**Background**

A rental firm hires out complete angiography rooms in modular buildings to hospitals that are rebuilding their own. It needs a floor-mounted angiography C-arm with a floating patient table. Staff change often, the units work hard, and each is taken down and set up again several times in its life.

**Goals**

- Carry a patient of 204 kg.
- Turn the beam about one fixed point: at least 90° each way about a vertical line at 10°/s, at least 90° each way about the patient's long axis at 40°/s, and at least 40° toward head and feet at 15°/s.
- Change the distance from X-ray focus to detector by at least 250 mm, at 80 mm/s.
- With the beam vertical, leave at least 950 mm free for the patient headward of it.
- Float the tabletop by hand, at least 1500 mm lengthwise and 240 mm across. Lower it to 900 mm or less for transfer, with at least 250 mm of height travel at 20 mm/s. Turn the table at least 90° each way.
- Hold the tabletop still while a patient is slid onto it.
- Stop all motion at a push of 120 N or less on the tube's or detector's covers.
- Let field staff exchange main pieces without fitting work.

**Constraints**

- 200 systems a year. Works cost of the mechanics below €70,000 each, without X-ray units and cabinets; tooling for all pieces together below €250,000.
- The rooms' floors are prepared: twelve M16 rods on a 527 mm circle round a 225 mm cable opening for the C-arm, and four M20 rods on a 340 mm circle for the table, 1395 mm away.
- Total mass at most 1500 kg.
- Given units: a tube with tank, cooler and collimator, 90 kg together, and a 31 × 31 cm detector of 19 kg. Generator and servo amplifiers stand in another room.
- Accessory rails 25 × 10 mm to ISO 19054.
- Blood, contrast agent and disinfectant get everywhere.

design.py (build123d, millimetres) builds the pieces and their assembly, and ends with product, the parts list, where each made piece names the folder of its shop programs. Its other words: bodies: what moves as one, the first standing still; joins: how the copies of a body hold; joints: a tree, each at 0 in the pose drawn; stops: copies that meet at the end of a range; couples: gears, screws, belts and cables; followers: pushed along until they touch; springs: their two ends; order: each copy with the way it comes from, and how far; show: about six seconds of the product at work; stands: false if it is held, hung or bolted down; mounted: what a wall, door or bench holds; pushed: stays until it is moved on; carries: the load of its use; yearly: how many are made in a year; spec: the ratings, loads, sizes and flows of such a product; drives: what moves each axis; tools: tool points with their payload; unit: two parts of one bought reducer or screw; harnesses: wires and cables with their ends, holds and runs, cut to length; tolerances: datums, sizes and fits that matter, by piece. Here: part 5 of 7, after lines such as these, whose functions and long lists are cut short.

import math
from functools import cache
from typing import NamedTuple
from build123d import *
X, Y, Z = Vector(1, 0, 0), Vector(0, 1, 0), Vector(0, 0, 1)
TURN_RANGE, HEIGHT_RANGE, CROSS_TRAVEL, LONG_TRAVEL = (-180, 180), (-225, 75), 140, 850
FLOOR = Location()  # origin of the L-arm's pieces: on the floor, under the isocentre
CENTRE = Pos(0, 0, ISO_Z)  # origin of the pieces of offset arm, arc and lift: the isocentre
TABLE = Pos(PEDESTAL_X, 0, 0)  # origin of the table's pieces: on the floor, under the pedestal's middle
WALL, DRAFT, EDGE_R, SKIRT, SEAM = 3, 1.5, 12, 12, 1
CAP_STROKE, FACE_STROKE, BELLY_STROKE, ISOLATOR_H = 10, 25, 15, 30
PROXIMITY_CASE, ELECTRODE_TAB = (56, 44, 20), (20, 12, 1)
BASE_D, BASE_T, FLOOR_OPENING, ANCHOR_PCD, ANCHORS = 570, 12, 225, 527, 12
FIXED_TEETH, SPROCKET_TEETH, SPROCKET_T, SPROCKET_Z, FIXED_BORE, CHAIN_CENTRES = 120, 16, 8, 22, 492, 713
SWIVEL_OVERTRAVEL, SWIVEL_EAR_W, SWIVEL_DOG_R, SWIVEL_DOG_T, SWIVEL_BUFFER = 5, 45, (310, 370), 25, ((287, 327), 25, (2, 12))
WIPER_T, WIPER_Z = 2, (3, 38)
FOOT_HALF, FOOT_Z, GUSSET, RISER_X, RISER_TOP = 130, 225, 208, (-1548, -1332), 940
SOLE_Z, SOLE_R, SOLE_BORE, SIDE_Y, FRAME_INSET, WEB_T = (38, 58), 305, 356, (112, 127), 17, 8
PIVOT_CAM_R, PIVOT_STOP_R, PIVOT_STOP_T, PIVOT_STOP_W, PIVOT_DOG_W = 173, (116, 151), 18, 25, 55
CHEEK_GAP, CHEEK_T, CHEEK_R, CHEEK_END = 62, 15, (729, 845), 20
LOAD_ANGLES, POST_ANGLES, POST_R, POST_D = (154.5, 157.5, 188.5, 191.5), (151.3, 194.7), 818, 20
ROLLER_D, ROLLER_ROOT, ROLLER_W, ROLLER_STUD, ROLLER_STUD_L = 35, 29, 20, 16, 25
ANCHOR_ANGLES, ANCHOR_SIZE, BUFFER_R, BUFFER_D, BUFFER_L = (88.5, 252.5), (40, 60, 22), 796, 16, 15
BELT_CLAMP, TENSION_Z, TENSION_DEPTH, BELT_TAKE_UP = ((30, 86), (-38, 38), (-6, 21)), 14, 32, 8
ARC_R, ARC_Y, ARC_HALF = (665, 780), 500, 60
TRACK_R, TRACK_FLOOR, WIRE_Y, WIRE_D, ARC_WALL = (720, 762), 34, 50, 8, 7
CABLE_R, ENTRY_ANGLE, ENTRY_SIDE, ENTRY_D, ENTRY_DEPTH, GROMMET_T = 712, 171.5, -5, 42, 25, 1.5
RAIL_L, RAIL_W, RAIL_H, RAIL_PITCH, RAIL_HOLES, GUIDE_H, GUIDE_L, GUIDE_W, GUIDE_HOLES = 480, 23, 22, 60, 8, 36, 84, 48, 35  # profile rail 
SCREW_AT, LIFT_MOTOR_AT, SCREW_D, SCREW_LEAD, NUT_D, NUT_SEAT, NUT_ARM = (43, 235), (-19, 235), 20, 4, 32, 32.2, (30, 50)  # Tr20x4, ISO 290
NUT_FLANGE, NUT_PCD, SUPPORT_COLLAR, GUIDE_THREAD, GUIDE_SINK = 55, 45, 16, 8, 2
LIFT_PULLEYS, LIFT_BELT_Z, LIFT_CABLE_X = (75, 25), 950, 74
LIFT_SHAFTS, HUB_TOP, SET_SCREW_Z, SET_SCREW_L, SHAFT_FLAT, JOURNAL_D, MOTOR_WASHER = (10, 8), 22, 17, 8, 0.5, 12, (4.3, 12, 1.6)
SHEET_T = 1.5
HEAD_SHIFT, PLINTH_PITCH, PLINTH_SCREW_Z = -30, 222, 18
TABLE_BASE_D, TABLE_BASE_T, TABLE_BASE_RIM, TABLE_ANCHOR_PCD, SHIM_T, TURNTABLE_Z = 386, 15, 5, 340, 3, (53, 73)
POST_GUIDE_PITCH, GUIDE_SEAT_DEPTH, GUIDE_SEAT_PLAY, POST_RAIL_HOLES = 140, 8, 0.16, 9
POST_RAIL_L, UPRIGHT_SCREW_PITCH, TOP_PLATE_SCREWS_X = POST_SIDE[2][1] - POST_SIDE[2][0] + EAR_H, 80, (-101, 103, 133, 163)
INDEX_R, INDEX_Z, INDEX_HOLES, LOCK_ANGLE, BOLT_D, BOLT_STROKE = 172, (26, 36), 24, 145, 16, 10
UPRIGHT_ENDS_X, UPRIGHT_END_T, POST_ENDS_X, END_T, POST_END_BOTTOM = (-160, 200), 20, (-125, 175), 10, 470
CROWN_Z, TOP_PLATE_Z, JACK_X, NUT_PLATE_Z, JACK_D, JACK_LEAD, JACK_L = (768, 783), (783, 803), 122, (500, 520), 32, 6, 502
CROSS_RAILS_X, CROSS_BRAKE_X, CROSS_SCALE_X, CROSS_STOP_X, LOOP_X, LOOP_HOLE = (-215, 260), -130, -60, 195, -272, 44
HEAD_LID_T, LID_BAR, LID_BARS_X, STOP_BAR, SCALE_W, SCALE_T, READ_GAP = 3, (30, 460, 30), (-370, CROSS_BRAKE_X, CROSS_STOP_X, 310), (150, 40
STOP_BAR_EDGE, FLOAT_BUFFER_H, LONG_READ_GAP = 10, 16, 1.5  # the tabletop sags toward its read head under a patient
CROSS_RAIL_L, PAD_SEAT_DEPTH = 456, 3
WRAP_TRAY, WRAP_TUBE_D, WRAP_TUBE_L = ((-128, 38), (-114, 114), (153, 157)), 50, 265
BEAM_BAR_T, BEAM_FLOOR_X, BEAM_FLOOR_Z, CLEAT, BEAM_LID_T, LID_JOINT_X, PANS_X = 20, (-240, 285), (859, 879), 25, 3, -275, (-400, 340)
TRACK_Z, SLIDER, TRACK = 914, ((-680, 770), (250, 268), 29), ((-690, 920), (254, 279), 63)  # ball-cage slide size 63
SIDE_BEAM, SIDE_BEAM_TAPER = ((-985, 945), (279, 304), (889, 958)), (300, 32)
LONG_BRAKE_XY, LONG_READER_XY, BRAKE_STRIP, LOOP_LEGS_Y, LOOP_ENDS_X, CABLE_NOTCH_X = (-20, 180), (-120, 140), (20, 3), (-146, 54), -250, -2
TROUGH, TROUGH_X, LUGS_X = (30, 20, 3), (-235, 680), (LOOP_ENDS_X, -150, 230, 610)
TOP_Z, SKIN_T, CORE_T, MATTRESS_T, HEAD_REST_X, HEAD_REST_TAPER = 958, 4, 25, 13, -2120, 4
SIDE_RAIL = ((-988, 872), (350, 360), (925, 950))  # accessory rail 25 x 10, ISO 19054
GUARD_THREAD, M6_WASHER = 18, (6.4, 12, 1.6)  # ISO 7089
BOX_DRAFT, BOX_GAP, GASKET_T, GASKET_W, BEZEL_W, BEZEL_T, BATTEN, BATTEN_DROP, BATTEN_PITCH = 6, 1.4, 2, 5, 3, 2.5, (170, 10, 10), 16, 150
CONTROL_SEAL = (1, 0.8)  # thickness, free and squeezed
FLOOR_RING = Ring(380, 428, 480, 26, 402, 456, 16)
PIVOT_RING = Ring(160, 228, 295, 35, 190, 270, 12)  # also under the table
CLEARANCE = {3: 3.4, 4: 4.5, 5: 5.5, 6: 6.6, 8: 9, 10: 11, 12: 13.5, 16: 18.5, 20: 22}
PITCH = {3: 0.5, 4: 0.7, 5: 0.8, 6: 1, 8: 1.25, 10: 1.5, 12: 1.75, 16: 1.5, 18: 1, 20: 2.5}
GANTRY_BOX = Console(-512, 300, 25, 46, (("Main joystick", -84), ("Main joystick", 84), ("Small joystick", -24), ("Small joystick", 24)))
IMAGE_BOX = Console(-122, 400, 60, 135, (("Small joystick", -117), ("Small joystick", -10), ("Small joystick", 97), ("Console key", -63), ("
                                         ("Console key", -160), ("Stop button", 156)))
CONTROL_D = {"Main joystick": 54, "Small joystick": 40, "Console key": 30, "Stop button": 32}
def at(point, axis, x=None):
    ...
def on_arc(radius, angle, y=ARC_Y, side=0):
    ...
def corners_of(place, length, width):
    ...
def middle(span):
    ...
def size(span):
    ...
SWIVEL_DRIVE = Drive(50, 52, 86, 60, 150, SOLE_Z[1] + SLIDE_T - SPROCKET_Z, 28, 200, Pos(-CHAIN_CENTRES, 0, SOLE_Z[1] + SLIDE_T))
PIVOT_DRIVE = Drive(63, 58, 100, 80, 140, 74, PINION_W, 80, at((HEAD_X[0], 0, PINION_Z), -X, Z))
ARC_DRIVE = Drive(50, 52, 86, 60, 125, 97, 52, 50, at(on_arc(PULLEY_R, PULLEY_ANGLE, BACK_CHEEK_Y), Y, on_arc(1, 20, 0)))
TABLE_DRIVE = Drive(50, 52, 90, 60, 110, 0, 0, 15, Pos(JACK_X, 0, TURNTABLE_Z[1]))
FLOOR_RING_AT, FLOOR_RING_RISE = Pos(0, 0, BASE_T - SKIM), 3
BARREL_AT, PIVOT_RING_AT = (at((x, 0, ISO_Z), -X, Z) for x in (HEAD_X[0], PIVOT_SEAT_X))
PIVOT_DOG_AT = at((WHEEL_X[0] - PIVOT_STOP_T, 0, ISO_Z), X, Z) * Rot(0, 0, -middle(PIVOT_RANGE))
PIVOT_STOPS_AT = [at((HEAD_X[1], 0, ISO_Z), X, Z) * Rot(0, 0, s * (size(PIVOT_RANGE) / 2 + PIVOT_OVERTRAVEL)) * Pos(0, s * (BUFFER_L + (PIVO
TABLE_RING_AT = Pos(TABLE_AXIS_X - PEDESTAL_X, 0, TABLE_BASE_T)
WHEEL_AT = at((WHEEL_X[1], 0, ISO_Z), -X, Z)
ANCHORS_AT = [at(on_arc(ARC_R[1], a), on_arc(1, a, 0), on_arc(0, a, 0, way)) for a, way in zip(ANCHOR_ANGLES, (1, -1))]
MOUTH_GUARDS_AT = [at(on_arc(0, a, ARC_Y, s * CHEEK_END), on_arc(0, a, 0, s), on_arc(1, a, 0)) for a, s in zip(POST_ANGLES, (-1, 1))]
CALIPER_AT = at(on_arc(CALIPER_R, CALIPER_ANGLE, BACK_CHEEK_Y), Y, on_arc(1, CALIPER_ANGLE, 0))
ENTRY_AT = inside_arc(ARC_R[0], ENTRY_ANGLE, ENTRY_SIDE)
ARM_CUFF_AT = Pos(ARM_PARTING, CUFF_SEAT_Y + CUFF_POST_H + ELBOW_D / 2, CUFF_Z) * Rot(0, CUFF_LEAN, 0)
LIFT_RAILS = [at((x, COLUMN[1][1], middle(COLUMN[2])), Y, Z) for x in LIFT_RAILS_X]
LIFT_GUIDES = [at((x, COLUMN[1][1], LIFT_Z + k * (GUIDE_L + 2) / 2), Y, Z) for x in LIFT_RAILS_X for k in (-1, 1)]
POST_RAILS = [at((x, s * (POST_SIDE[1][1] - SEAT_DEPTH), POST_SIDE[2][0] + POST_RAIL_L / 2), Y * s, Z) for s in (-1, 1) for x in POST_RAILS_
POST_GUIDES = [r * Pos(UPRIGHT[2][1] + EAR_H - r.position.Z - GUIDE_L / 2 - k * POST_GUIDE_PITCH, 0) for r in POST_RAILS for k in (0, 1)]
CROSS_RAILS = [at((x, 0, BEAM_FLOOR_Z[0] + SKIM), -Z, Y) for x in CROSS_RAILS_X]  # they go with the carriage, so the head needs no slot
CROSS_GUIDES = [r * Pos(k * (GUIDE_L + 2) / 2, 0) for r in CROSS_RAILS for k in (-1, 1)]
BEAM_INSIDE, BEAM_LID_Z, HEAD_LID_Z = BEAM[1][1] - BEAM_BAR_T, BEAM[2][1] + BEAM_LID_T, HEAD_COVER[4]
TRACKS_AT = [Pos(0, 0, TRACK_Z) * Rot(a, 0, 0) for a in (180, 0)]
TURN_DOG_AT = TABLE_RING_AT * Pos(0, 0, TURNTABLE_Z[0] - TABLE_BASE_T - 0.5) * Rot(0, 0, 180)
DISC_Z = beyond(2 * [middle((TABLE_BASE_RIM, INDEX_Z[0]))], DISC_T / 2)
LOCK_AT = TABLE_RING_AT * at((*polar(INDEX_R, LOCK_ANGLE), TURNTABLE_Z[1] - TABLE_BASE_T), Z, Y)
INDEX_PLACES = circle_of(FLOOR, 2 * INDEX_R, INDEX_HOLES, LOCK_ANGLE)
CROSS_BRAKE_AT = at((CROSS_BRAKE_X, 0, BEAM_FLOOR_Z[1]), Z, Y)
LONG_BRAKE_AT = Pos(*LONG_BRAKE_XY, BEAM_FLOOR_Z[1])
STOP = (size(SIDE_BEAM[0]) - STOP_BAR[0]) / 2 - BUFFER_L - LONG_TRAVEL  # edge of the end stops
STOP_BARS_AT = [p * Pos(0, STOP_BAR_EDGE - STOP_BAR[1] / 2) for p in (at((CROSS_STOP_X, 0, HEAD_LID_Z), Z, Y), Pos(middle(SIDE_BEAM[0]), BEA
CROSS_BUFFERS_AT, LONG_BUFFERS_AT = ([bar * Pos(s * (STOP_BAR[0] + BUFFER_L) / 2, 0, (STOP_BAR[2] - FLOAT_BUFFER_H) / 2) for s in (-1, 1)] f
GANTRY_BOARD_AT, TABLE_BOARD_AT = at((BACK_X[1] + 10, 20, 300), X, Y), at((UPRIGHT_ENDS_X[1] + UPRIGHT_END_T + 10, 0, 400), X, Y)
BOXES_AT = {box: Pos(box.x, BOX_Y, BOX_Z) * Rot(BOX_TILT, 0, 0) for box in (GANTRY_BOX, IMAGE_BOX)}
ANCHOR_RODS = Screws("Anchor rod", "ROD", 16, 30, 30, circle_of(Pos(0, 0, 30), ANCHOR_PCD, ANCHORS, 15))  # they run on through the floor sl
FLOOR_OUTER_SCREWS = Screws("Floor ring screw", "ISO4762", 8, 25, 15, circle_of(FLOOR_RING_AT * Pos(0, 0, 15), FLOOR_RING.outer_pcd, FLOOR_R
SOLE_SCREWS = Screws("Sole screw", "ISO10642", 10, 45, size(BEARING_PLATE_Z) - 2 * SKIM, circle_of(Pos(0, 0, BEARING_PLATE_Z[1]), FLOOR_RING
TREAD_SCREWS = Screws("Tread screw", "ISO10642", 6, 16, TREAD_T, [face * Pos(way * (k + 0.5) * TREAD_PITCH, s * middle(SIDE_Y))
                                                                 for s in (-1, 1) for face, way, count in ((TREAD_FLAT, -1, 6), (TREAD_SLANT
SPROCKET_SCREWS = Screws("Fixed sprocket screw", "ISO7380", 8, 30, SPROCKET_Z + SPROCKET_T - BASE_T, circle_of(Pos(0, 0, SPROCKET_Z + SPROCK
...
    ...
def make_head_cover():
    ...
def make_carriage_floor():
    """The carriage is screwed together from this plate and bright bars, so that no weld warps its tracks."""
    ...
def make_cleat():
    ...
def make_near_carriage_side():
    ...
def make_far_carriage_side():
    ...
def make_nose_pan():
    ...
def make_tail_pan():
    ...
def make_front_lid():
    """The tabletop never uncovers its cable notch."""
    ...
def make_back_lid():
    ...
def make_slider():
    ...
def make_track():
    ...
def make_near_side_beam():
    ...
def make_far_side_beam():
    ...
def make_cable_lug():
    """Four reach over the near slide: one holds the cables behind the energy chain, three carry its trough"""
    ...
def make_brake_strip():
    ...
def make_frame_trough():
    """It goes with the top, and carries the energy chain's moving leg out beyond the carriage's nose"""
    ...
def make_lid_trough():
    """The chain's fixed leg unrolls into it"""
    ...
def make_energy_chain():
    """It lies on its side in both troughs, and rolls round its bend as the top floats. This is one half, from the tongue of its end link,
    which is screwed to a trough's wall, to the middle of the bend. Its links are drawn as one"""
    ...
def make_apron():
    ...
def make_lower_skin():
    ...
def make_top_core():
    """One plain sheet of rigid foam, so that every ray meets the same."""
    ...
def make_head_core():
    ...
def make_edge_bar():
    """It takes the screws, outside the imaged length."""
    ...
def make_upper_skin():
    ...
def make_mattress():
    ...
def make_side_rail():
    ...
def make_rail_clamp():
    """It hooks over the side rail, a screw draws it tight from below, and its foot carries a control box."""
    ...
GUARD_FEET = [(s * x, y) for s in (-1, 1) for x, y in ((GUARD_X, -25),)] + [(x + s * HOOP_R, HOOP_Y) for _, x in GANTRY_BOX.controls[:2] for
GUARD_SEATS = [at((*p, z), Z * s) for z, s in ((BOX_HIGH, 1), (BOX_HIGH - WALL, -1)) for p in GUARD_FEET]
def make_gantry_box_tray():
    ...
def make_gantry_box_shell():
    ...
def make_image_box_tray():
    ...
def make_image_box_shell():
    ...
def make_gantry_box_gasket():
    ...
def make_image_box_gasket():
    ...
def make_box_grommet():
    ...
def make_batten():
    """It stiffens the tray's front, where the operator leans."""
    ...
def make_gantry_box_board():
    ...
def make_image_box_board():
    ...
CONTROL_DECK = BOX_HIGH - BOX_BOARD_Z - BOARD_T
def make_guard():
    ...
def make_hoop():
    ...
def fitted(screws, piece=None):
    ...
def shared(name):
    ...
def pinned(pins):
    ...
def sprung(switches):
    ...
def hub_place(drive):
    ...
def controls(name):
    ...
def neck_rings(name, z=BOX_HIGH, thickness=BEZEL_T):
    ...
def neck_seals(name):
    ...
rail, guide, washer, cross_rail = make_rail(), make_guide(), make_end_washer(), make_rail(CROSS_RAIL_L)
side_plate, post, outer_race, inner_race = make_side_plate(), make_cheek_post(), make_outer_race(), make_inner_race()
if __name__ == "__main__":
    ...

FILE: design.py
    sprocket_spacer, rail_spacer, belt_clamp, rail_clamp = make_sprocket_spacer(), make_rail_spacer(), make_belt_clamp(), make_rail_clamp()
    plinth_bar, pedestal_end, column_end, guide_shim, index_spacer = make_plinth_bar(), make_pedestal_end(), make_column_end(), make_guide_shim(), make_index_spacer()
    plinth, lower_cover, upper_cover, head_cover = make_plinth(), make_lower_cover(), make_upper_cover(), make_head_cover()
    lid_bar, guide_pad, cleat, edge_bar, side_rail, apron, hoop = make_lid_bar(), make_guide_pad(), make_cleat(), make_edge_bar(), make_side_rail(), make_apron(), make_hoop()
    load_roller = make_stud_roller(ROLLER_D, CHEEK_GAP - WIRE_Y - ROLLER_W / 2, ROLLER_W, ROLLER_STUD, ROLLER_STUD_L, ROLLER_ROOT)
    swivel_buffer = make_strip(size(SWIVEL_BUFFER[0]), SWIVEL_BUFFER[1], size(SWIVEL_BUFFER[2]))
    float_buffer = make_strip(BUFFER_L, STOP_BAR[1], FLOAT_BUFFER_H)
    both_sides, gantry_box, image_box = [Rot(0, 0, a) for a in (0, 180)], TABLE * BOXES_AT[GANTRY_BOX], TABLE * BOXES_AT[IMAGE_BOX]
    assembly = Compound(children=[
        make_base_plate(),  # Base plate-1
        *[Pos(0, 0, BASE_T - ANCHOR_RODS.length) * p * make_nut(16, 24, 14.8) for p in ANCHOR_RODS.places],  # Anchor nut
        FLOOR_RING_AT * make_outer_ring(FLOOR_RING, seen_from(FLOOR_RING_AT, FLOOR_OUTER_SCREWS)),  # Floor outer ring-1
        FLOOR_RING_AT * make_inner_ring(FLOOR_RING, SOLE_SCREWS.d, len(SOLE_SCREWS.places), FLOOR_RING_RISE),  # Floor inner ring-1
        *[p * Pos(0, 0, -SPROCKET_SCREWS.grip) * sprocket_spacer for p in SPROCKET_SCREWS.places],  # Sprocket spacer
        make_fixed_sprocket(),  # Fixed sprocket-1
        make_sole_plate(),  # Sole plate-1
        make_bearing_plate(),  # Bearing plate-1
        make_tread_plate(),  # Tread plate-1
        make_nose_packer(),  # Nose packer-1
        *[Pos(0, y) * side_plate for y in (0, sum(SIDE_Y))],  # Side plate
        make_front_web(),  # Front web-1
        make_back_web(),  # Back web-1
        make_head_plate(),  # Head plate-1
        BARREL_AT * make_barrel(),  # Barrel-1
        make_drive_slide(),  # Drive slide-1
        SWIVEL_DRIVE.place * make_gearbox(SWIVEL_DRIVE),  # Swivel gearbox-1
        SWIVEL_DRIVE.place * make_output(SWIVEL_DRIVE),  # Swivel worm wheel-1
        SWIVEL_DRIVE.place * make_stator(SWIVEL_DRIVE),  # Swivel stator-1
        SWIVEL_DRIVE.place * make_rotor(SWIVEL_DRIVE),  # Swivel rotor-1
        SWIVEL_DRIVE.place * make_motor_brake(SWIVEL_DRIVE),  # Swivel motor brake-1
        SWIVEL_DRIVE.place * make_encoder(SWIVEL_DRIVE),  # Swivel encoder-1
        SWIVEL_DRIVE.place * make_angle_sensor(SWIVEL_DRIVE),  # Swivel angle sensor-1
        hub_place(SWIVEL_DRIVE) * make_drive_sprocket(),  # Drive sprocket-1
        Pos(0, 0, SPROCKET_Z + SPROCKET_T / 2) * make_chain(),  # Chain-1
        *[fitted(s, washer)[0] for s in SHARED["End screw"]],  # End washer
        PIVOT_DRIVE.place * make_gearbox(PIVOT_DRIVE),  # Pivot gearbox-1
        PIVOT_DRIVE.place * make_output(PIVOT_DRIVE),  # Pivot worm wheel-1
        PIVOT_DRIVE.place * make_stator(PIVOT_DRIVE),  # Pivot stator-1
        PIVOT_DRIVE.place * make_rotor(PIVOT_DRIVE),  # Pivot rotor-1
        PIVOT_DRIVE.place * make_motor_brake(PIVOT_DRIVE),  # Pivot motor brake-1
        PIVOT_DRIVE.place * make_encoder(PIVOT_DRIVE),  # Pivot encoder-1
        PIVOT_DRIVE.place * make_angle_sensor(PIVOT_DRIVE),  # Pivot angle sensor-1
        hub_place(PIVOT_DRIVE) * make_pivot_pinion(),  # Pivot pinion-1
        PIVOT_RING_AT * make_outer_ring(PIVOT_RING, RING_HOLES),  # Pivot outer ring-1
        PIVOT_RING_AT * make_inner_ring(PIVOT_RING, CLEARANCE[HUB_SCREWS.d], PIVOT_RING.holes),  # Pivot inner ring-1
        PIVOT_RING_AT * make_pivot_shaft(),  # Pivot shaft-1
        WHEEL_AT * make_pivot_wheel(),  # Pivot wheel-1
        *[p * make_pivot_stop() for p in PIVOT_STOPS_AT],  # Pivot stop
        PIVOT_DOG_AT * make_pivot_dog(),  # Pivot dog-1
        *[PIVOT_DOG_AT * Pos(0, s * (PIVOT_DOG_W + BUFFER_L) / 2) * make_pivot_buffer() for s in (-1, 1)],  # Pivot buffer
        GANTRY_BOARD_AT * make_gantry_board(),  # Gantry board-1
        make_nose_cover(),  # Nose cover-1
        make_near_side_cover(),  # Near side cover-1
        make_far_side_cover(),  # Far side cover-1
        *[Pos(0, y) * make_floor_wiper() for y in (WALL + WIPER_T - FOOT_HALF, FOOT_HALF - WALL)],  # Floor wiper
        CENTRE * make_drum_cover(),  # Drum cover-1
        CENTRE * make_near_collar(),  # Near collar-1
        CENTRE * make_far_collar(),  # Far collar-1
        make_pinion_cover(),  # Pinion cover-1
        CENTRE * make_offset_arm(),  # Offset arm-1
        CENTRE * make_front_cheek(),  # Front cheek-1
        CENTRE * make_back_cheek(),  # Back cheek-1
        *[CENTRE * at(on_arc(POST_R, a), Y) * post for a in POST_ANGLES],  # Cheek post
        *[CENTRE * p * load_roller for p in LOAD_ROLLERS],  # Load roller
        *[CENTRE * p * at((0, 0, -CHEEK_T), -Z) * make_nut(ROLLER_STUD, 24, 8) for p in LOAD_ROLLERS],  # Roller nut
        CENTRE * ARC_DRIVE.place * make_gearbox(ARC_DRIVE),  # Arc gearbox-1
        CENTRE * ARC_DRIVE.place * make_output(ARC_DRIVE),  # Arc worm wheel-1
        CENTRE * ARC_DRIVE.place * make_stator(ARC_DRIVE),  # Arc stator-1
        CENTRE * ARC_DRIVE.place * make_rotor(ARC_DRIVE),  # Arc rotor-1
        CENTRE * ARC_DRIVE.place * make_motor_brake(ARC_DRIVE),  # Arc motor brake-1
        CENTRE * ARC_DRIVE.place * make_encoder(ARC_DRIVE),  # Arc encoder-1
        CENTRE * ARC_DRIVE.place * make_angle_sensor(ARC_DRIVE),  # Arc angle sensor-1
        CENTRE * CALIPER_AT * make_arc_brake(),  # Arc brake-1
        *[CENTRE * p * make_mouth_guard() for p in MOUTH_GUARDS_AT],  # Mouth guard
        CENTRE * hub_place(ARC_DRIVE) * make_arc_pulley(),  # Arc pulley-1
        CENTRE * make_arc_belt(),  # Arc belt-1
        CENTRE * make_arc_belt_bight(),  # Arc belt bight-1
        CENTRE * make_strut_cover(),  # Strut cover-1
        CENTRE * make_strut_lid(),  # Strut lid-1
        CENTRE * make_front_carriage_cover(),  # Front carriage cover-1
        CENTRE * make_back_carriage_cover(),  # Back carriage cover-1
        CENTRE * ARM_CUFF_AT * make_arm_cuff(),  # Arm cuff-1
        CENTRE * ENTRY_AT * make_arc_elbow(),  # Arc elbow-1
        CENTRE * make_arc_cover(),  # Arc cover-1
        CENTRE * make_arc_scale(),  # Arc scale-1
        *fitted(ARC_READER),  # Arc read head
        CENTRE * make_arc(),  # Arc-1
        *[CENTRE * Pos(0, ARC_Y + s * WIRE_Y) * outer_race for s in (-1, 1)],  # Outer race
        *[CENTRE * Pos(0, ARC_Y + s * WIRE_Y) * inner_race for s in (-1, 1)],  # Inner race
        *[CENTRE * p * belt_clamp for p in ANCHORS_AT],  # Belt clamp
        CENTRE * ANCHORS_AT[1] * make_belt_anchor(),  # Belt anchor-1
        CENTRE * ENTRY_AT * make_grommet(ENTRY_D, ARC_WALL),  # Grommet-1
        CENTRE * make_upper_bracket(),  # Upper bracket-1
        CENTRE * make_lower_bracket(),  # Lower bracket-1
        CENTRE * make_upper_lid(),  # Upper lid-1
        CENTRE * make_shutter(),  # Shutter-1
        CENTRE * make_lower_lid(),  # Lower lid-1
        CENTRE * make_xray_tube(),  # Xray source-1
        CENTRE * make_tank(),  # High voltage tank-1
        CENTRE * make_heat_exchanger(),  # Heat exchanger-1
        CENTRE * make_collimator(),  # Collimator-1
        CENTRE * make_tube_bell(),  # Tube bell-1
        CENTRE * make_tube_bowl(),  # Tube bowl-1
        CENTRE * make_seam_seal(),  # Seam seal-1
        CENTRE * make_bracket_seal(),  # Bracket seal-1
        *[CENTRE * p * make_proximity_unit() for p in PROXIMITY_AT.values()],  # Proximity unit
        *[CENTRE * p * make_strip(*ELECTRODE_TAB) for p in TABS_AT.values()],  # Electrode tab
        CENTRE * make_cap_seal(),  # Cap seal-1
        CENTRE * make_tube_cap(),  # Tube cap-1
        CENTRE * CAP_TAB_AT * make_cap_tab(),  # Cap tab-1
        CENTRE * make_saddle(),  # Saddle-1
        *[CENTRE * p * guide for p in LIFT_GUIDES],  # Lift guide
        *[CENTRE * p * rail for p in LIFT_RAILS],  # Lift rail
        CENTRE * NUT_AT * make_nut_arm(),  # Nut arm-1
        CENTRE * NUT_AT * make_lift_nut(),  # Lift nut-1
        CENTRE * SUPPORT_AT * make_lead_screw(),  # Lead screw-1
        CENTRE * SUPPORT_AT * make_support_bearing(),  # Support bearing-1
        CENTRE * SUPPORT_AT * make_support_inner_ring(),  # Support inner ring-1

        CENTRE * SUPPORT_AT * Pos(0, 0, SUPPORT_SPAN[1]) * make_nut(JOURNAL_D, 18, 6),  # Lead screw lock nut-1
        *[CENTRE * p * Pos(0, 0, -MOTOR_WASHER[2]) * make_washer(*MOTOR_WASHER) for p in LIFT_MOTOR_SCREWS.places],  # Lift motor washer
        CENTRE * make_lift_column(),  # Lift column-1
        CENTRE * make_lift_shelf(),  # Lift shelf-1
        CENTRE * LIFT_MOTOR_PLACE * make_lift_stator(),  # Lift stator-1
        CENTRE * LIFT_MOTOR_PLACE * make_lift_rotor(),  # Lift rotor-1
        CENTRE * Pos(*SCREW_AT, LIFT_BELT_Z) * make_lift_pulley(LIFT_PULLEYS[0], LIFT_SHAFTS[0]),  # Screw pulley-1
        CENTRE * Pos(*LIFT_MOTOR_AT, LIFT_BELT_Z) * make_lift_pulley(LIFT_PULLEYS[1], LIFT_SHAFTS[1]),  # Motor pulley-1
        CENTRE * Pos(*SCREW_AT, LIFT_BELT_Z) * make_lift_belt(),  # Lift belt-1
        CENTRE * make_detector_plate(),  # Detector plate-1
        CENTRE * make_flat_detector(),  # Flat detector-1
        CENTRE * make_scatter_grid(),  # Scatter grid-1
        CENTRE * make_detector_face(),  # Detector face-1
        CENTRE * make_bumper(UPPER_STRIP),  # Contact strip-1
        CENTRE * make_bumper(LOWER_STRIP),  # Lower contact strip-1
        CENTRE * make_upper_bumper(),  # Upper bumper-1
        CENTRE * make_lower_bumper(),  # Lower bumper-1
        CENTRE * make_detector_shell(),  # Detector shell-1
        *[CENTRE * p * make_keypad() for p in KEYPADS_AT],  # Keypad
        CENTRE * make_front_housing(),  # Front housing-1
        CENTRE * make_back_housing(),  # Back housing-1
        CENTRE * KNOB_AT * make_knob(),  # Knob-1
        TABLE * TABLE_RING_AT * make_table_base(),  # Table base-1
        *[TABLE * Pos(0, 0, TABLE_BASE_T + TABLE_BASE_RIM - TABLE_RODS.length) * p * make_nut(20, 30, 18) for p in TABLE_RODS.places],  # Table anchor nut
        TABLE * TABLE_RING_AT * make_outer_ring(PIVOT_RING, RING_HOLES),  # Table outer ring-1
        TABLE * TABLE_RING_AT * make_inner_ring(PIVOT_RING, TURNTABLE_SCREWS.d, PIVOT_RING.holes),  # Table inner ring-1
        TABLE * TABLE_RING_AT * Pos(0, 0, PIVOT_RING.width) * make_ring_shim(),  # Ring shim-1
        TABLE * make_turntable(),  # Turntable-1
        *[TABLE * turn * plinth_bar for turn in both_sides],  # Plinth bar
        TABLE * make_near_upright(),  # Near upright-1
        TABLE * make_far_upright(),  # Far upright-1
        *[TABLE * Pos(x, 0) * pedestal_end for x in (-size(UPRIGHT_ENDS_X), 0)],  # Pedestal end
        TABLE * TABLE_RING_AT * make_turn_brake(),  # Turn brake-1
        TABLE * TABLE_RING_AT * make_brake_disc(),  # Brake disc-1
        *[TABLE * TABLE_RING_AT * p * make_index_bush() for p in INDEX_PLACES],  # Index bush
        TABLE * TABLE_RING_AT * make_index_ring(),  # Index ring-1
        TABLE * TURN_DOG_AT * make_turn_dog(),  # Turn dog-1
        TABLE * TABLE_RING_AT * Pos(0, 0, INDEX_Z[1]) * make_washer(2 * SCALE_R - SCALE_W, 2 * SCALE_R + SCALE_W, SCALE_T),  # Turn scale-1
        *[TABLE * p * Pos(0, 0, z - INDEX_Z[1]) * index_spacer for z in (TABLE_BASE_RIM, DISC_Z[1]) for p in INDEX_SCREWS.places],  # Index spacer
        TABLE * LOCK_AT * make_turn_lock(),  # Turn lock-1
        TABLE * LOCK_AT * make_lock_bolt(),  # Lock bolt-1
        TABLE * TABLE_DRIVE.place * make_gearbox(TABLE_DRIVE),  # Jack gearbox-1
        TABLE * TABLE_DRIVE.place * make_output(TABLE_DRIVE, JACK_L),  # Jack worm wheel-1
        TABLE * TABLE_DRIVE.place * make_stator(TABLE_DRIVE),  # Jack stator-1
        TABLE * TABLE_DRIVE.place * make_rotor(TABLE_DRIVE),  # Jack rotor-1
        TABLE * TABLE_DRIVE.place * make_motor_brake(TABLE_DRIVE),  # Jack motor brake-1
        TABLE * TABLE_DRIVE.place * make_encoder(TABLE_DRIVE),  # Jack encoder-1
        TABLE * JACK_NUT_AT * make_jack_nut(),  # Jack nut-1
        TABLE * TABLE_BOARD_AT * make_table_board(),  # Table board-1
        *[TABLE * p * guide for p in POST_GUIDES],  # Column guide
        *[TABLE * p * make_rail(POST_RAIL_L, POST_RAIL_HOLES) for p in POST_RAILS],  # Column rail
        *[TABLE * p * guide_shim for p in GUIDE_SHIMS_AT],  # Guide shim
        *fitted(UPRIGHT_SCREWS),  # Upright screw
        *fitted(TOP_PLATE_SCREWS),  # Top plate screw
        TABLE * make_wrap_tray(),  # Wrap tray-1
        TABLE * WRAP_HOLE_AT * make_wrap_tube(),  # Wrap tube-1
        *[TABLE * WRAP_HOLE_AT * at((0, 0, z), way) * make_grommet(LOOP_HOLE, size(WRAP_TRAY[2])) for z, way in ((-size(WRAP_TRAY[2]), -Z), (WRAP_TUBE_L, Z))],  # Wrap grommet
        *fitted(WRAP_POSTS),  # Wrap standoff
        *fitted(WRAP_SCREWS),  # Wrap screw
        TABLE * make_near_column_side(),  # Near column side-1
        TABLE * make_far_column_side(),  # Far column side-1
        *[TABLE * Pos(x, 0) * column_end for x in POST_ENDS_X],  # Column end
        TABLE * JACK_NUT_AT * make_nut_plate(),  # Nut plate-1
        TABLE * make_top_plate(),  # Top plate-1
        TABLE * make_crown_frame(),  # Crown frame-1
        *[TABLE * Pos(x, 0, TOP_PLATE_Z[1]) * lid_bar for x in LID_BARS_X],  # Lid bar
        TABLE * make_head_lid(),  # Head lid-1
        TABLE * Pos(CROSS_SCALE_X, 0, HEAD_LID_Z) * make_strip(SCALE_W, 2 * CROSS_TRAVEL + 40, SCALE_T),  # Cross scale-1
        *[TABLE * p * guide_pad for p in GUIDE_PADS_AT],  # Guide pad
        *[TABLE * p * make_stop_bar() for p in STOP_BARS_AT],  # Stop bar
        *[TABLE * turn * plinth for turn in both_sides],  # Plinth
        *[TABLE * turn * lower_cover for turn in both_sides],  # Lower cover
        *[TABLE * turn * upper_cover for turn in both_sides],  # Upper cover
        *[TABLE * Pos(HEAD_SHIFT, 0) * turn * head_cover for turn in both_sides],  # Head cover
        *[TABLE * p * cross_rail for p in CROSS_RAILS],  # Cross rail
        *[TABLE * p * guide for p in CROSS_GUIDES],  # Cross guide
        TABLE * LOOP_HOLE_AT * make_grommet(LOOP_HOLE, HEAD_LID_T),  # Head grommet-1
        TABLE * make_carriage_floor(),  # Carriage floor-1
        TABLE * make_near_carriage_side(),  # Near carriage side-1
        TABLE * make_far_carriage_side(),  # Far carriage side-1
        *[TABLE * Pos(middle(BEAM_FLOOR_X), 0) * turn * cleat for turn in both_sides],  # Cleat
        TABLE * make_nose_pan(),  # Nose pan-1
        TABLE * make_tail_pan(),  # Tail pan-1
        TABLE * make_front_lid(),  # Front lid-1
        TABLE * make_back_lid(),  # Back lid-1
        TABLE * CROSS_BRAKE_AT * make_cross_brake(),  # Cross brake-1
        TABLE * LONG_BRAKE_AT * make_long_brake(),  # Long brake-1
        *[TABLE * p * make_slider() for p in TRACKS_AT],  # Slider
        *[TABLE * p * make_track() for p in TRACKS_AT],  # Track
        TABLE * make_near_side_beam(),  # Near side beam-1
        TABLE * make_far_side_beam(),  # Far side beam-1
        *[TABLE * Pos(x, 0) * make_cable_lug() for x in LUGS_X],  # Cable lug
        TABLE * TROUGHS_AT[0] * make_frame_trough(),  # Frame trough-1
        TABLE * TROUGHS_AT[1] * make_lid_trough(),  # Lid trough-1
        *[TABLE * p * make_energy_chain() for p in CHAIN_ENDS_AT],  # Energy chain
        *shared("Trough screw"),  # Trough screw
        *[TABLE * Pos(x, 0) * make_end_stop() for x in (SIDE_BEAM[0][0], SIDE_BEAM[0][1] - STOP)],  # End stop
        *[TABLE * Pos(0, y) * apron for y in (0, 2 * SIDE_BEAM[1][1] + SHEET_T)],  # Apron
        TABLE * make_lower_skin(),  # Lower skin-1
        TABLE * make_top_core(),  # Top core-1
        TABLE * make_head_core(),  # Head core-1
        *[TABLE * p * edge_bar for p in (FLOOR, Pos(0, 0, 2 * TOP_Z + TOP_T) * Rot(180, 0, 0))],  # Edge bar
        TABLE * Pos(*LONG_BRAKE_XY, TOP_Z) * Rot(0, 180, 0) * Pos(0, -BRAKE_STRIP[1] / 2) * make_brake_strip(),  # Brake strip-1
        TABLE * Pos(*LONG_READER_XY, TOP_Z - SCALE_T) * make_strip(2 * LONG_TRAVEL + 40, SCALE_W, SCALE_T),  # Long scale-1
        TABLE * make_upper_skin(),  # Upper skin-1
        TABLE * make_mattress(),  # Mattress-1
        *[TABLE * p * Pos(0, 0, -RAIL_SCREWS.grip) * rail_spacer for p in RAIL_SCREWS.places],  # Rail spacer
        *[TABLE * Pos(middle(SIDE_RAIL[0]), 0, middle(SIDE_RAIL[2])) * turn * Pos(0, -middle(SIDE_RAIL[1])) * side_rail for turn in both_sides],  # Side rail
        *[TABLE * Pos(x, 0) * rail_clamp for x in RAIL_CLAMPS_X],  # Rail clamp
        gantry_box * make_gantry_box_tray(),  # Gantry box tray-1
        gantry_box * Pos(0, 0, BOX_BOARD_Z) * make_gantry_box_board(),  # Gantry box board-1
        gantry_box * make_gantry_box_shell(),  # Gantry box shell-1
        gantry_box * make_guard(),  # Guard-1
        *[gantry_box * Pos(x, GUARD_FEET[-1][1]) * hoop for _, x in GANTRY_BOX.controls[:2]],  # Hoop
        *[gantry_box * seat * make_washer(*M6_WASHER) for seat in GUARD_SEATS],  # Guard washer
        *[gantry_box * seat * Pos(0, 0, M6_WASHER[2]) * make_nut(6, 10, 3.2) for seat in GUARD_SEATS],  # Guard nut
        image_box * make_image_box_tray(),  # Image box tray-1
        image_box * Pos(0, 0, BOX_BOARD_Z) * make_image_box_board(),  # Image box board-1
        image_box * make_image_box_shell(),  # Image box shell-1
        gantry_box * make_gantry_box_gasket(),  # Gantry box gasket-1
        image_box * make_image_box_gasket(),  # Image box gasket-1
        *[box * make_box_grommet() for box in (gantry_box, image_box)],  # Box grommet
        *[box * BATTEN_AT * make_batten() for box in (gantry_box, image_box)],  # Batten
        *neck_rings("Main joystick"),  # Main joystick nut
        *neck_rings("Small joystick"),  # Small joystick nut
        *neck_rings("Console key"),  # Console key nut
        *neck_rings("Stop button"),  # Stop button nut
        *neck_seals("Main joystick"),  # Main joystick seal
        *neck_seals("Small joystick"),  # Small joystick seal
        *neck_seals("Console key"),  # Console key seal
        *neck_seals("Stop button"),  # Stop button seal
        *controls("Main joystick"),  # Main joystick
        *controls("Small joystick"),  # Small joystick
        *controls("Console key"),  # Console key
        *controls("Stop button"),  # Stop button
        *fitted(IDLERS, make_belt_idler()),  # Belt idler
        *fitted(ANCHOR_RODS),  # Anchor rod
        *fitted(FLOOR_OUTER_SCREWS),  # Floor ring screw
        *fitted(SOLE_SCREWS),  # Sole screw
        *fitted(SPROCKET_SCREWS),  # Fixed sprocket screw
        *fitted(SWIVEL_CAMS),  # Swivel cam
        *fitted(SWIVEL_SWITCH),  # Swivel limit switch
        FLOOR * make_swivel_dog(),  # Swivel dog-1
        *[Pos(-middle(SWIVEL_BUFFER[0]), s * (SWIVEL_DOG_T + SWIVEL_BUFFER[1]) / 2, SWIVEL_BUFFER[2][0]) * swivel_buffer for s in (-1, 1)],  # Swivel buffer
        *fitted(SWIVEL_DOG_SCREWS),  # Swivel dog screw
        *fitted(SLIDE_SCREWS),  # Drive slide screw
        *fitted(SWIVEL_DRIVE_SCREWS),  # Swivel drive screw
        *shared("End screw"),  # End screw
        *fitted(PIVOT_DRIVE_SCREWS),  # Pivot drive screw
        *fitted(PIVOT_RING_SCREWS),  # Pivot ring screw
        *fitted(HUB_SCREWS),  # Hub screw
        *fitted(PIVOT_DOG_SCREWS),  # Pivot dog screw
        *fitted(PIVOT_SWITCH),  # Pivot limit switch
        *fitted(PIVOT_CAMS),  # Pivot cam
        *fitted(NEAR_SIDE_SCREWS),  # Near cover screw
        *fitted(FAR_SIDE_SCREWS),  # Far cover screw
        *fitted(TREAD_SCREWS),  # Tread screw
        *fitted(DRUM_POSTS),  # Drum standoff
        *fitted(BLOCK_POSTS),  # Block standoff
        *fitted(NOSE_SCREWS),  # Nose screw
        *shared("White cover screw"),  # White cover screw
        *fitted(BLOCK_SCREWS),  # Block screw
        *fitted(COLLAR_SCREWS),  # Collar screw
        *fitted(GANTRY_BOARD_POSTS),  # Gantry board standoff
        *fitted(GANTRY_BOARD_SCREWS),  # Gantry board screw
        *fitted(SOLE_MOUNTS),  # Sole tie mount
        *shared("Tie mount"),  # Tie mount
        *shared("Earth stud"),  # Earth stud
        *fitted(FRONT_CHEEK_SCREWS),  # Front cheek screw
        *fitted(BACK_CHEEK_SCREWS),  # Back cheek screw
        *fitted(FRONT_POST_SCREWS),  # Front post screw
        *fitted(BACK_POST_SCREWS),  # Back post screw
        *fitted(IDLER_SCREWS),  # Idler screw
        *fitted(ARC_DRIVE_SCREWS),  # Arc drive screw
        *fitted(ARC_SWITCH),  # Arc limit switch
        *fitted(ARC_CAMS),  # Arc cam
        *fitted(BELT_ANCHOR_SCREWS),  # Belt anchor screw
        *fitted(TENSION_SCREWS),  # Belt tension screw
        *fitted(ARC_BUFFERS),  # Arc buffer
        *fitted(BELT_CLAMP_SCREWS),  # Belt clamp screw
        *fitted(MOUTH_GUARD_SCREWS),  # Mouth guard screw
        *fitted(CALIPER_SCREWS),  # Arc brake screw
        *fitted(SHUTTER_SCREWS),  # Shutter screw
        *pinned(CHEEK_DOWELS),  # Cheek dowel
        *pinned(ARC_DOWELS),  # Arc dowel
        *pinned(TUBE_DOWELS),  # Tube dowel
        *pinned(SADDLE_DOWELS),  # Saddle dowel
        *fitted(STRUT_POSTS),  # Strut standoff
        *fitted(STRUT_LID_SCREWS),  # Strut lid screw
        *fitted(FRONT_COVER_POSTS),  # Front carriage standoff
        *fitted(FIN_POSTS),  # Fin standoff
        *fitted(BULGE_POSTS),  # Bulge standoff
        *fitted(HOSE_POSTS),  # Cuff standoff
        *fitted(CUFF_SCREWS),  # Cuff screw
        *shared("Grey cover screw"),  # Grey cover screw
        *fitted(ARC_ELBOW_SCREWS),  # Arc elbow screw
        *fitted(ARC_COVER_SCREWS),  # Arc cover screw
        *fitted(ARM_CABLE_POST),  # Arm cable standoff
        *fitted(UPPER_TRAY_SCREWS),  # Upper bracket screw
        *fitted(LOWER_TRAY_SCREWS),  # Lower bracket screw
        *fitted(UPPER_LID_SCREWS),  # Upper lid screw
        *fitted(LOWER_LID_SCREWS),  # Lower lid screw

        *fitted(TUBE_SCREWS),  # Tube screw
        *fitted(COLLIMATOR_SCREWS),  # Collimator screw
        *fitted(TANK_SCREWS),  # Tank screw
        *fitted(COOLER_SCREWS),  # Exchanger screw
        *fitted(BOWL_POSTS),  # Bowl standoff
        *fitted(BELL_ISOLATORS),  # Bell isolator
        *fitted(BOWL_ISOLATORS),  # Bowl isolator
        *fitted(BELLY_POSTS[0]),  # Head feeler standoff
        *fitted(BELLY_POSTS[1]),  # Foot feeler standoff
        *fitted(BELLY_POSTS[2]),  # Side feeler standoff
        *fitted(BELLY_POSTS[3]),  # Floor feeler standoff
        *shared("Proximity screw"),  # Proximity screw
        *fitted(CAP_FEELERS, make_feeler_case(CAP_STROKE)),  # Cap switch
        *fitted(CAP_FEELERS, make_feeler_plunger(CAP_STROKE)),  # Cap plunger
        *sprung(CAP_FEELERS),  # Cap spring
        *fitted(FACE_FEELERS, make_feeler_case(FACE_STROKE)),  # Face switch
        *fitted(FACE_FEELERS, make_feeler_plunger(FACE_STROKE)),  # Face plunger
        *sprung(FACE_FEELERS),  # Face spring
        *fitted(BELLY_FEELERS, make_feeler_case(BELLY_STROKE)),  # Belly switch
        *fitted(BELLY_FEELERS, make_feeler_plunger(BELLY_STROKE)),  # Belly plunger
        *fitted(TRAY_CABLE_POSTS),  # Bracket cable standoff
        *fitted(SADDLE_SCREWS),  # Saddle screw
        *fitted(LIFT_RAIL_SCREWS),  # Lift rail screw
        *fitted(LIFT_GUIDE_SCREWS),  # Lift guide screw
        *fitted(NUT_ARM_SCREWS),  # Nut arm screw
        *fitted(LIFT_NUT_SCREWS),  # Lift nut screw
        *fitted(SUPPORT_SCREWS),  # Support bearing screw
        *fitted(LIFT_MOTOR_SCREWS),  # Lift motor screw
        *fitted(PULLEY_SET_SCREWS),  # Pulley set screw
        *fitted(DECK_SCREWS),  # Detector plate screw
        *fitted(SHELF_SCREWS),  # Shelf screw
        *fitted(DETECTOR_SCREWS),  # Detector screw
        *fitted(GRID_SCREWS),  # Grid screw
        *fitted(FACE_POSTS),  # Face standoff
        *fitted(SHELL_POSTS),  # Detector shell standoff
        *fitted(FRONT_HOUSING_POSTS),  # Front housing standoff
        *fitted(BACK_HOUSING_POSTS),  # Back housing standoff
        *fitted(LIFT_SWITCHES),  # Lift limit switch
        *fitted(KNOB_SCREW),  # Knob screw
        *fitted(TABLE_RODS),  # Table anchor rod
        *fitted(TABLE_RING_SCREWS),  # Table ring screw
        *fitted(TURNTABLE_SCREWS),  # Turntable screw
        *fitted(TABLE_DRIVE_SCREWS),  # Jack screw
        *fitted(JACK_NUT_SCREWS),  # Jack nut screw
        *fitted(POST_RAIL_SCREWS),  # Column rail screw
        *fitted(CROSS_RAIL_SCREWS),  # Cross rail screw
        *fitted(POST_GUIDE_SCREWS),  # Column guide screw
        *fitted(CROSS_GUIDE_SCREWS),  # Cross guide screw
        *fitted(INDEX_SCREWS),  # Index ring screw
        *fitted(TURN_BRAKE_SCREWS),  # Turn brake screw
        *fitted(CROSS_BRAKE_SCREWS),  # Cross brake screw
        *fitted(LONG_BRAKE_SCREWS),  # Long brake screw
        *fitted(LOCK_SCREWS),  # Turn lock screw
        *fitted(HEIGHT_SWITCH),  # Height limit switch
        *fitted(HEIGHT_CAMS),  # Height cam
        *fitted(PLINTH_SCREWS),  # Plinth screw
        *fitted(PLINTH_BAR_SCREWS),  # Plinth bar screw
        *shared("Table cover screw"),  # Table cover screw
        *[TABLE * p * float_buffer for p in CROSS_BUFFERS_AT],  # Cross buffer
        *[TABLE * p * float_buffer for p in LONG_BUFFERS_AT],  # Long buffer
        *fitted(TURN_DOG_SCREWS),  # Turn dog screw
        *fitted(TURN_READER),  # Turn read head
        *fitted(CROSS_READER),  # Cross read head
        *fitted(LONG_READER),  # Long read head
        *fitted(HEAD_LID_SCREWS),  # Head lid screw
        *fitted(CLEAT_FLOOR_SCREWS),  # Cleat floor screw
        *fitted(CLEAT_SIDE_SCREWS),  # Cleat side screw
        *fitted(SLIDER_SCREWS),  # Slider screw
        *fitted(TRACK_SCREWS),  # Track screw
        *fitted(PAN_SCREWS),  # Pan screw
        *fitted(FRONT_LID_SCREWS),  # Front lid screw
        *fitted(BACK_LID_SCREWS),  # Back lid screw
        *fitted(CROSS_STOP_SCREWS),  # Cross stop screw
        *fitted(LONG_STOP_SCREWS),  # Long stop screw
        *fitted(BATTEN_SCREWS),  # Batten screw
        *fitted(LID_MOUNT),  # Lid tie mount
        *fitted(TOP_SCREWS),  # Tabletop screw
        *fitted(STRAP_STUDS),  # Strap stud
        *fitted(RAIL_SCREWS),  # Side rail screw
        *fitted(APRON_SCREWS),  # Apron screw
        *fitted(TABLE_BOARD_POSTS),  # Table board standoff
        *fitted(TABLE_BOARD_SCREWS),  # Table board screw
        *fitted(LOWER_BOX_POSTS),  # Lower box standoff
        *fitted(UPPER_BOX_POSTS),  # Upper box standoff
        *fitted(CLAMP_SET_SCREWS),  # Rail clamp screw
        *fitted(TURNTABLE_MOUNT),  # Turntable tie mount
        *fitted(FRAME_MOUNT),  # Frame tie mount
    ])


# Pieces

WHITE, GREY, BLACK, DARK = "#ededed plastic", "#a9a9ad plastic", "#18181a plastic", "#2b2b2f plastic"
LIGHT_PAINT, ARC_PAINT, MID_PAINT, FRAME_PAINT = "#d9d9da paint", "#c4c4c8 paint", "#b3b3b6 paint", "#70747a paint"
STEEL, ALUMINIUM = "structural steel S355", "aluminium 6061-T6"
MADE = [
    (STEEL, FRAME_PAINT, "Bearing plate, Sole plate, Tread plate, Pivot stop, Side plate, Front web, Back web, Head plate, Barrel, Turntable, Plinth bar, Near upright, Far upright, Pedestal end, "
                         "Near column side, Far column side, Column end, Nut plate, Top plate, Crown frame, Lid bar"),
    (STEEL, "zinc steel", "Base plate, Table base, Front cheek, Back cheek, Saddle, Stop bar, Carriage floor, Cleat, Turn dog, Cheek post, Pivot dog, Drive slide, Index ring, Swivel dog, Nose packer"),
    (STEEL, "blackened steel", "Ring shim, Guide pad"),
    (STEEL, MID_PAINT, "Near carriage side, Far carriage side"),
    (STEEL, LIGHT_PAINT, "Near side beam, Far side beam, End stop, Cable lug, Frame trough"),
    ("steel C45", "blackened steel", "Fixed sprocket, Pivot shaft, End washer, Sprocket spacer, Index spacer"),
    ("alloy steel 42CrMo4", "blackened steel", "Pivot wheel, Pivot pinion"),
    ("spring steel", "steel", "Outer race, Inner race"),
    ("stainless steel 304", "stainless steel", "Side rail, Guard, Hoop, Guide shim, Head lid, Brake strip, Brake disc"),
    ("steel DC01", LIGHT_PAINT, "Upper cover, Head cover, Apron"),
    ("steel DC01", MID_PAINT, "Plinth, Lower cover, Nose pan, Tail pan"),
    ("aluminium A356", LIGHT_PAINT, "Offset arm, Upper bracket, Lower bracket"),
    (ALUMINIUM, ARC_PAINT, "Arc, Arc cover"),
    (ALUMINIUM, "aluminium", "Belt anchor, Mouth guard, Nut arm, Lift column, Lift shelf, Detector plate, Rail spacer, Batten, Lid trough"),
    ("aluminium 7075-T6", "aluminium", "Rail clamp"),
    ("aluminium 5052-H32", LIGHT_PAINT, "Upper lid, Lower lid, Shutter, Front lid, Back lid"),
    ("mild steel S235", FRAME_PAINT, "Wrap tray, Wrap tube"),
    ("aluminium 5052-H32", "#18181a paint", "Near collar, Far collar"),
    ("ABS V0", WHITE, "Nose cover, Near side cover, Far side cover, Drum cover, Tube bell, Tube bowl, Tube cap, Detector face, Detector shell, Front housing, Back housing, "
                      "Gantry box tray, Gantry box shell, Image box tray, Image box shell"),
    ("ABS V0", GREY, "Strut cover, Strut lid, Front carriage cover, Back carriage cover, Cap tab"),
    ("ABS V0", BLACK, "Pinion cover"),
    ("PA12", GREY, "Arm cuff, Arc elbow"),
    ("acetal (POM)", BLACK, "Knob"),
    ("rubber EPDM", "black rubber", "Floor wiper"),
    ("foam", "black rubber", "Cap seal, Gantry box gasket, Image box gasket"),  # closed-cell EPDM sponge
    ("foam", "black rubber", "Upper bumper, Lower bumper"),  # self-skinning polyurethane
    ("foam", "#58585d plastic", "Mattress"),  # closed-cell, with a wipeable skin
    ("foam", DARK, "Top core, Head core"),  # rigid PMI, 110 kg/m3; its edges are sealed with black resin
    ("phenolic laminate", DARK, "Edge bar"),
    ("FR4", "green plastic", "Gantry board, Table board, Gantry box board, Image box board"),
]
pieces = {name: {"folder": name.lower().replace(" ", "_"), "material": material, "finish": finish} for material, finish, names in MADE for name in names.split(", ")}


def thread(d, start, end, male=False, place=FLOOR):
    return {"male": male, "d": d, "pitch": PITCH[d], "from": list((place * Pos(0, 0, start)).position), "to": list((place * Pos(0, 0, end)).position)}


def threads_for(*sets, place=FLOOR, through=0):
    return [thread(s.d, -s.grip, -s.grip - (through or thread_depth(s)), place=p) for s in sets for p in seen_from(place, s).places]


def buy(title, *parts):
    """One bought unit; each part is a name, grams, a finish and perhaps its threads."""
    for name, grams, finish, *threads in parts:
        pieces[name] = {"bought": title, "grams": grams, "finish": finish, **({"threads": threads[0]} if threads else {})}


def gearmotor(name, drive, title, kilos, *more):
    case, wheel, stator = (1000 * k for k in kilos)
    buy(title, (f"{name} gearbox", case, "aluminium"), (f"{name} worm wheel", wheel, "steel", [thread(6, -drive.reach, 20 - drive.reach) if drive.reach else thread(6, JACK_L, JACK_L - 20)]),
        (f"{name} stator", stator, "black paint"), (f"{name} rotor", stator / 2, "steel"), (f"{name} motor brake", stator / 3, "blackened steel"), (f"{name} encoder", 200, "#b02020 plastic"), *more)


gearmotor("Swivel", SWIVEL_DRIVE, "servo worm gearbox 200:1 with slip clutch, motor 400 W 230 V, 24 V brake, encoder and multi-turn (10-turn) output potentiometer", (3, 1.6, 1.4),
          ("Swivel angle sensor", 90, BLACK))
gearmotor("Pivot", PIVOT_DRIVE, "servo worm gearbox 80:1 with motor 1 kW 230 V, 24 V brake, encoder and multi-turn (10-turn) output potentiometer", (5, 2.8, 2.6), ("Pivot angle sensor", 90, BLACK))
gearmotor("Arc", ARC_DRIVE, "servo worm gearbox 50:1 with slip clutch, motor 600 W 230 V, 24 V brake, encoder and multi-turn (10-turn) output potentiometer", (3, 1.9, 1.5),
          ("Arc angle sensor", 90, BLACK))  # the potentiometers read the output shafts, behind the clutches
gearmotor("Jack", TABLE_DRIVE, "worm gearbox 15:1 with lead screw Tr32x6, nut and safety nut, motor 500 W 230 V, 24 V brake and encoder", (4, 3.8, 1.4),
          ("Jack nut", 1400, "brass", threads_for(JACK_NUT_SCREWS, place=JACK_NUT_AT, through=18)))
buy("sealed crossed-roller slewing bearing 380 x 480 x 26", ("Floor outer ring", 6500, "steel"),
    ("Floor inner ring", 5500, "steel", threads_for(SOLE_SCREWS, place=FLOOR_RING_AT, through=FLOOR_RING.width)))
buy("sealed crossed-roller bearing 160 x 295 x 35, plain holes", ("Pivot outer ring", 6400, "steel"), ("Pivot inner ring", 5000, "steel"))
buy("sealed crossed-roller bearing 160 x 295 x 35, inner ring tapped", ("Table outer ring", 6400, "steel"),
    ("Table inner ring", 5000, "steel", threads_for(TURNTABLE_SCREWS, place=TABLE_RING_AT, through=PIVOT_RING.width)))
buy("sprocket 10B-1, 16 teeth, bore 25 with keyway", ("Drive sprocket", 480, "blackened steel"))
buy("roller chain 10B-1, 164 links", ("Chain", 2450, "blackened steel"))  # its links stay on the fixed sprocket; only its shape turns with the L-arm
buy("timing pulley HTD 8M-30, 26 teeth, bore 25 with keyway", ("Arc pulley", 900, "steel"))
# One belt, named as two parts: the length that lies on the arc, and the bight that stays with the carriage
buy("open steel-cord timing belt HTD 8M-30 with a toothed clamp at each end", ("Arc belt", 430, "black rubber"), ("Arc belt bight", 60, "black rubber"),
    ("Belt clamp", 150, "aluminium", [thread(TENSION_HOLE.d, -TENSION_HOLE.grip, -TENSION_HOLE.grip - TENSION_DEPTH, place=TENSION_HOLE.places[0])]))
buy("belt idler 120 x 36 with ball bearings, on an axle 20 x 124 with stud M12 and tapped end M10",
    ("Belt idler", 1300, "aluminium", [thread(12, 0, -IDLERS.length, True), threads_for(IDLER_SCREWS, place=IDLERS.places[0])[0]]))
buy("grooved double-row track roller 35 for an 8 mm race, 18 kN radial and 5 kN axial static, eccentric stud M16x1.5", ("Load roller", 180, "steel", [thread(ROLLER_STUD, 2 - CHEEK_T, -ROLLER_STUD_L, True)]))
# The grooved rollers stand in pairs, set by their eccentrics to share the load, under 5 kN each; they take the side load too. Each spins on its stud, and is one piece here
buy("spring-applied caliper brake, floating jaws for 26 mm, 1.5 kN holding force, released by 24 V 12 W", ("Arc brake", 900, "zinc steel"))  # 1150 Nm on the arc
buy("polyurethane buffer pad 35 x 16 x 15, 90 Shore A", ("Pivot buffer", 10, "black rubber"))
buy("polyurethane buffer pad 40 x 10 x 25, 95 Shore A", ("Swivel buffer", 12, "black rubber"))  # an overrun of 8 J under full drive ends in 8 mm, at 7 kN
buy("polyurethane buffer pad 40 x 16 x 15, 95 Shore A", ("Cross buffer", 11, "black rubber"))
buy("polyurethane buffer pad 40 x 16 x 15, 90 Shore A", ("Long buffer", 11, "black rubber"))
for cover, s in (("Cap", CAP_FEELERS), ("Face", FACE_FEELERS)):
    buy(f"sprung plunger safety switch 24 V, positive-opening, 8 N preload, {s.stroke} mm stroke in a ball bush, stud M5, for the {cover.lower()}",
        (s.name, round(0.4 * s.height), BLACK, [thread(5, 0, -s.length, True)]), (f"{cover} plunger", round(0.23 * s.height), "steel", [thread(4, s.height, s.height - 10)]), (f"{cover} spring", 2, "steel"))
buy(f"plunger safety switch 24 V, positive-opening, {BELLY_STROKE} mm stroke, adjustable round tip, stud M5",
    ("Belly switch", 32, BLACK, [thread(5, 0, -BELLY_FEELERS.length, True)]), ("Belly plunger", 17, "steel"))
buy("capacitive proximity guard 24 V 1 W, two electrodes, 150 mm range, 20 ms, RS-485 and safety contact", ("Proximity unit", 70, BLACK))
buy("self-adhesive copper electrode tab with screened lead", ("Electrode tab", 1, "copper"))  # each feeds the conductive paint inside its cover
buy("grey EPDM rubber H profile for 3 mm panels, cut to length", ("Seam seal", 130, GREY))
buy("soft skinned sponge band 60 x 23, self-adhesive, cut to length", ("Bracket seal", 30, "black rubber"))
pieces["Seam seal"]["material"], pieces["Bracket seal"]["material"] = "rubber EPDM", "foam"
# Its 600 mm ball cages stay between slider and track over the whole float, so nothing runs on or off.
buy("heavy ball-cage slide size 63 with wipers, slider 1450, track 1610, stroke 850 each way, 9 kNm static tilting moment",
    ("Slider", 9000, "zinc steel", threads_for(SLIDER_HOLES, through=size(SLIDER[1]))), ("Track", 13000, "zinc steel", threads_for(TRACK_HOLES, through=TRACK[1][1] - SLIDER[1][1])))
# With these skins the top bends 8 mm at the head under the heaviest patient.
for skin in ("Upper", "Lower"):
    buy(f"carbon-fibre laminate 4 mm, 120 GPa lengthwise, cut to size, {skin.lower()} skin", (f"{skin} skin", 11400, DARK))
for axis, form, grams in (("Arc", "segment 10 wide, radius 771", 80), ("Turn", "ring 319 x 299", 60), ("Cross", "tape 10 x 320", 20), ("Long", "tape 10 x 1740", 110)):
    buy(f"absolute magnetic scale, self-adhesive {form}", (f"{axis} scale", grams, DARK))
buy("slit rubber cable grommet for a 16 x 14 notch", ("Box grommet", 1.5, "black rubber"))
buy("energy chain 15 x 12 inside, bend radius 100, 1180 long, with two end links", ("Energy chain", 90, BLACK))
for axis, length in (("Lift", RAIL_L), ("Column", POST_RAIL_L), ("Cross", CROSS_RAIL_L)):
    buy(f"profile rail size 25 x {length}, for the {axis.lower()} guide", (f"{axis} rail", round(3.2 * length), "steel"))
    buy(f"ball runner block size 25, low type, 50 kN static, with wipers, for the {axis.lower()} guide",
        (f"{axis} guide", 450, "steel", [thread(6, GUIDE_H, GUIDE_H - GUIDE_THREAD, place=p) for p in corners_of(FLOOR, GUIDE_HOLES, GUIDE_HOLES)]))
buy("self-locking lead screw Tr20x4 with flanged bronze nut and safety nut, its end machined for FK12",
    ("Lead screw", 900, "steel", [{**thread(JOURNAL_D, SUPPORT_SPAN[1] - 1, JOURNAL_TOP, True), "pitch": 1}]), ("Lift nut", 360, "brass"))
buy("fixed support bearing FK12 with its collars", ("Support bearing", 230, "blackened steel"), ("Support inner ring", 20, "steel"))
buy("servo motor 150 W 230 V with 24 V brake and multi-turn encoder", ("Lift stator", 750, "black paint", threads_for(LIFT_MOTOR_SCREWS, place=LIFT_MOTOR_PLACE)), ("Lift rotor", 220, "steel"))
for name, teeth, grams, shaft in zip(("Screw pulley", "Motor pulley"), (48, 16), (180, 30), LIFT_SHAFTS):
    buy(f"timing pulley T5-10, {teeth} teeth, bore {shaft}, hub tapped M4", (name, grams, "aluminium", [thread(4, 0, SHAFT_FLAT - SET_SCREW_L, place=SET_SCREW_AT[shaft])]))
buy("thick washer DIN 7349 M4, 12 x 1.6", ("Lift motor washer", 1.2, "zinc steel"))
buy("timing belt T5-10 x 295", ("Lift belt", 8, "black rubber"))
buy("rotating-anode X-ray tube 100 kW in its lead-lined oil housing",
    ("Xray source", 48000, "#c9b458 paint", threads_for(TUBE_SCREWS, through=25) + threads_for(COLLIMATOR_SCREWS, BOWL_POSTS, BELLY_POSTS[3], TANK_SCREWS, COOLER_SCREWS)))
buy("oil-filled high-voltage tank 125 kV 100 kW, plugs into the tube housing", ("High voltage tank", 20000, "zinc steel"))
buy("oil-to-water plate exchanger 3 kW, flanged on the tube housing's passages", ("Heat exchanger", 5000, "copper"))
buy("motorised collimator 24 V with contour and copper filters, 2.5 mm aluminium equivalent", ("Collimator", 17000, "zinc steel", threads_for(BELL_ISOLATORS, TUBE_UNIT_SCREWS, *BELLY_POSTS[:3])))
buy("flat X-ray detector 31 x 31 cm, 24 V 60 W, liquid cooled", ("Flat detector", 19000, "aluminium", threads_for(DETECTOR_SCREWS, GRID_SCREWS)))
buy("anti-scatter grid 13:1, lead strips in carbon skins", ("Scatter grid", 1200, DARK))
for name, hole in (("Grommet", ENTRY_D), ("Head grommet", LOOP_HOLE), ("Wrap grommet", LOOP_HOLE)):
    buy(f"rubber edge grommet for a {hole} mm hole", (name, 3, "black rubber"))
buy("ribbon contact strip 20 wide, 24 V, opens when pressed", ("Contact strip", 120, BLACK))
buy("ribbon contact strip 34 wide, 24 V, opens when pressed", ("Lower contact strip", 200, BLACK))
buy("membrane keypad 24 V, two keys, self-adhesive", ("Keypad", 12, "#b0688a plastic"))
# Sliding the heaviest patient on drags 600 N. The cabinet's battery keeps the 24 V rail up, so the brakes can be released when the mains fail.
buy("spring-applied pad brake, magnet 100, 2800 N on the pad, released by 24 V 16 W", ("Cross brake", 2500, "zinc steel"))  # 840 N across the table
buy("spring-applied caliper brake, floating jaws for 3 mm, 900 N holding force, released by 24 V 12 W", ("Long brake", 950, "zinc steel"))
buy("spring-applied caliper brake, floating jaws for 5 mm, 2 kN holding force, released by 24 V 16 W",
    ("Turn brake", 2300, "zinc steel", threads_for(TURN_BRAKE_SCREWS, place=TABLE_RING_AT)))  # 395 Nm, or 123 N on the fully extended head end
buy("hardened index bush 20 x 10, bore 15 with 6 degrees of taper", ("Index bush", 13, "blackened steel"))
buy("spring-applied index bolt 16 mm with tapered tip, 10 mm stroke, released by 24 V 12 W", ("Turn lock", 750, "zinc steel"), ("Lock bolt", 110, "steel"))
for name, title, grams, finish in (("Main joystick", "Hall joystick 5 V with dead-man knob", 110, "#c8c8cb plastic"), ("Small joystick", "thumb joystick 5 V", 35, "#38383c plastic"),
                                   ("Console key", "key 5 V", 15, "#38383c plastic"),
                                   ("Stop button", "emergency stop button 24 V 2 A, latching, with two positive-opening contacts", 30, "#d0405a plastic")):
    neck = {"d": CONTROL_D[name], "pitch": 0.75}
    buy(f"sealed panel-mounted {title}, with solder pins", (name, grams, finish, [{**neck, "male": True, "from": [0, 0, CONTROL_DECK - WALL], "to": [0, 0, CONTROL_DECK + BEZEL_T + 0.5]}]))
    buy(f"sealing bezel nut M{CONTROL_D[name]}x0.75", (f"{name} nut", 2, "#38383c plastic", [{**neck, "male": False, "from": [0, 0, 0], "to": [0, 0, BEZEL_T]}]))
    buy(f"flat rubber sealing washer {CONTROL_D[name]} x {CONTROL_D[name] + 2 * BEZEL_W} x {CONTROL_SEAL[0]}", (f"{name} seal", 0.5, "black rubber"))
    pieces[f"{name} seal"]["material"] = "rubber EPDM"
for name, title in (("Anchor nut", "ISO4032 M16"), ("Table anchor nut", "ISO4032 M20"), ("Roller nut", "ISO4035 M16x1.5"), ("Lead screw lock nut", "ISO4035 M12x1"),
                    ("Guard nut", "ISO4035 M6"), ("Guard washer", "ISO7089 M6")):
    pieces[name] = {"bought": title}


def numbering(screws):
    """The piece that a set is made up of, and the number of its first copy."""
    for name, sets in SHARED.items():
        names = [s.name for s in sets]
        if screws.name in names:
            return name, 1 + sum(len(s.places) for s in sets[:names.index(screws.name)])
    return screws.name, 1
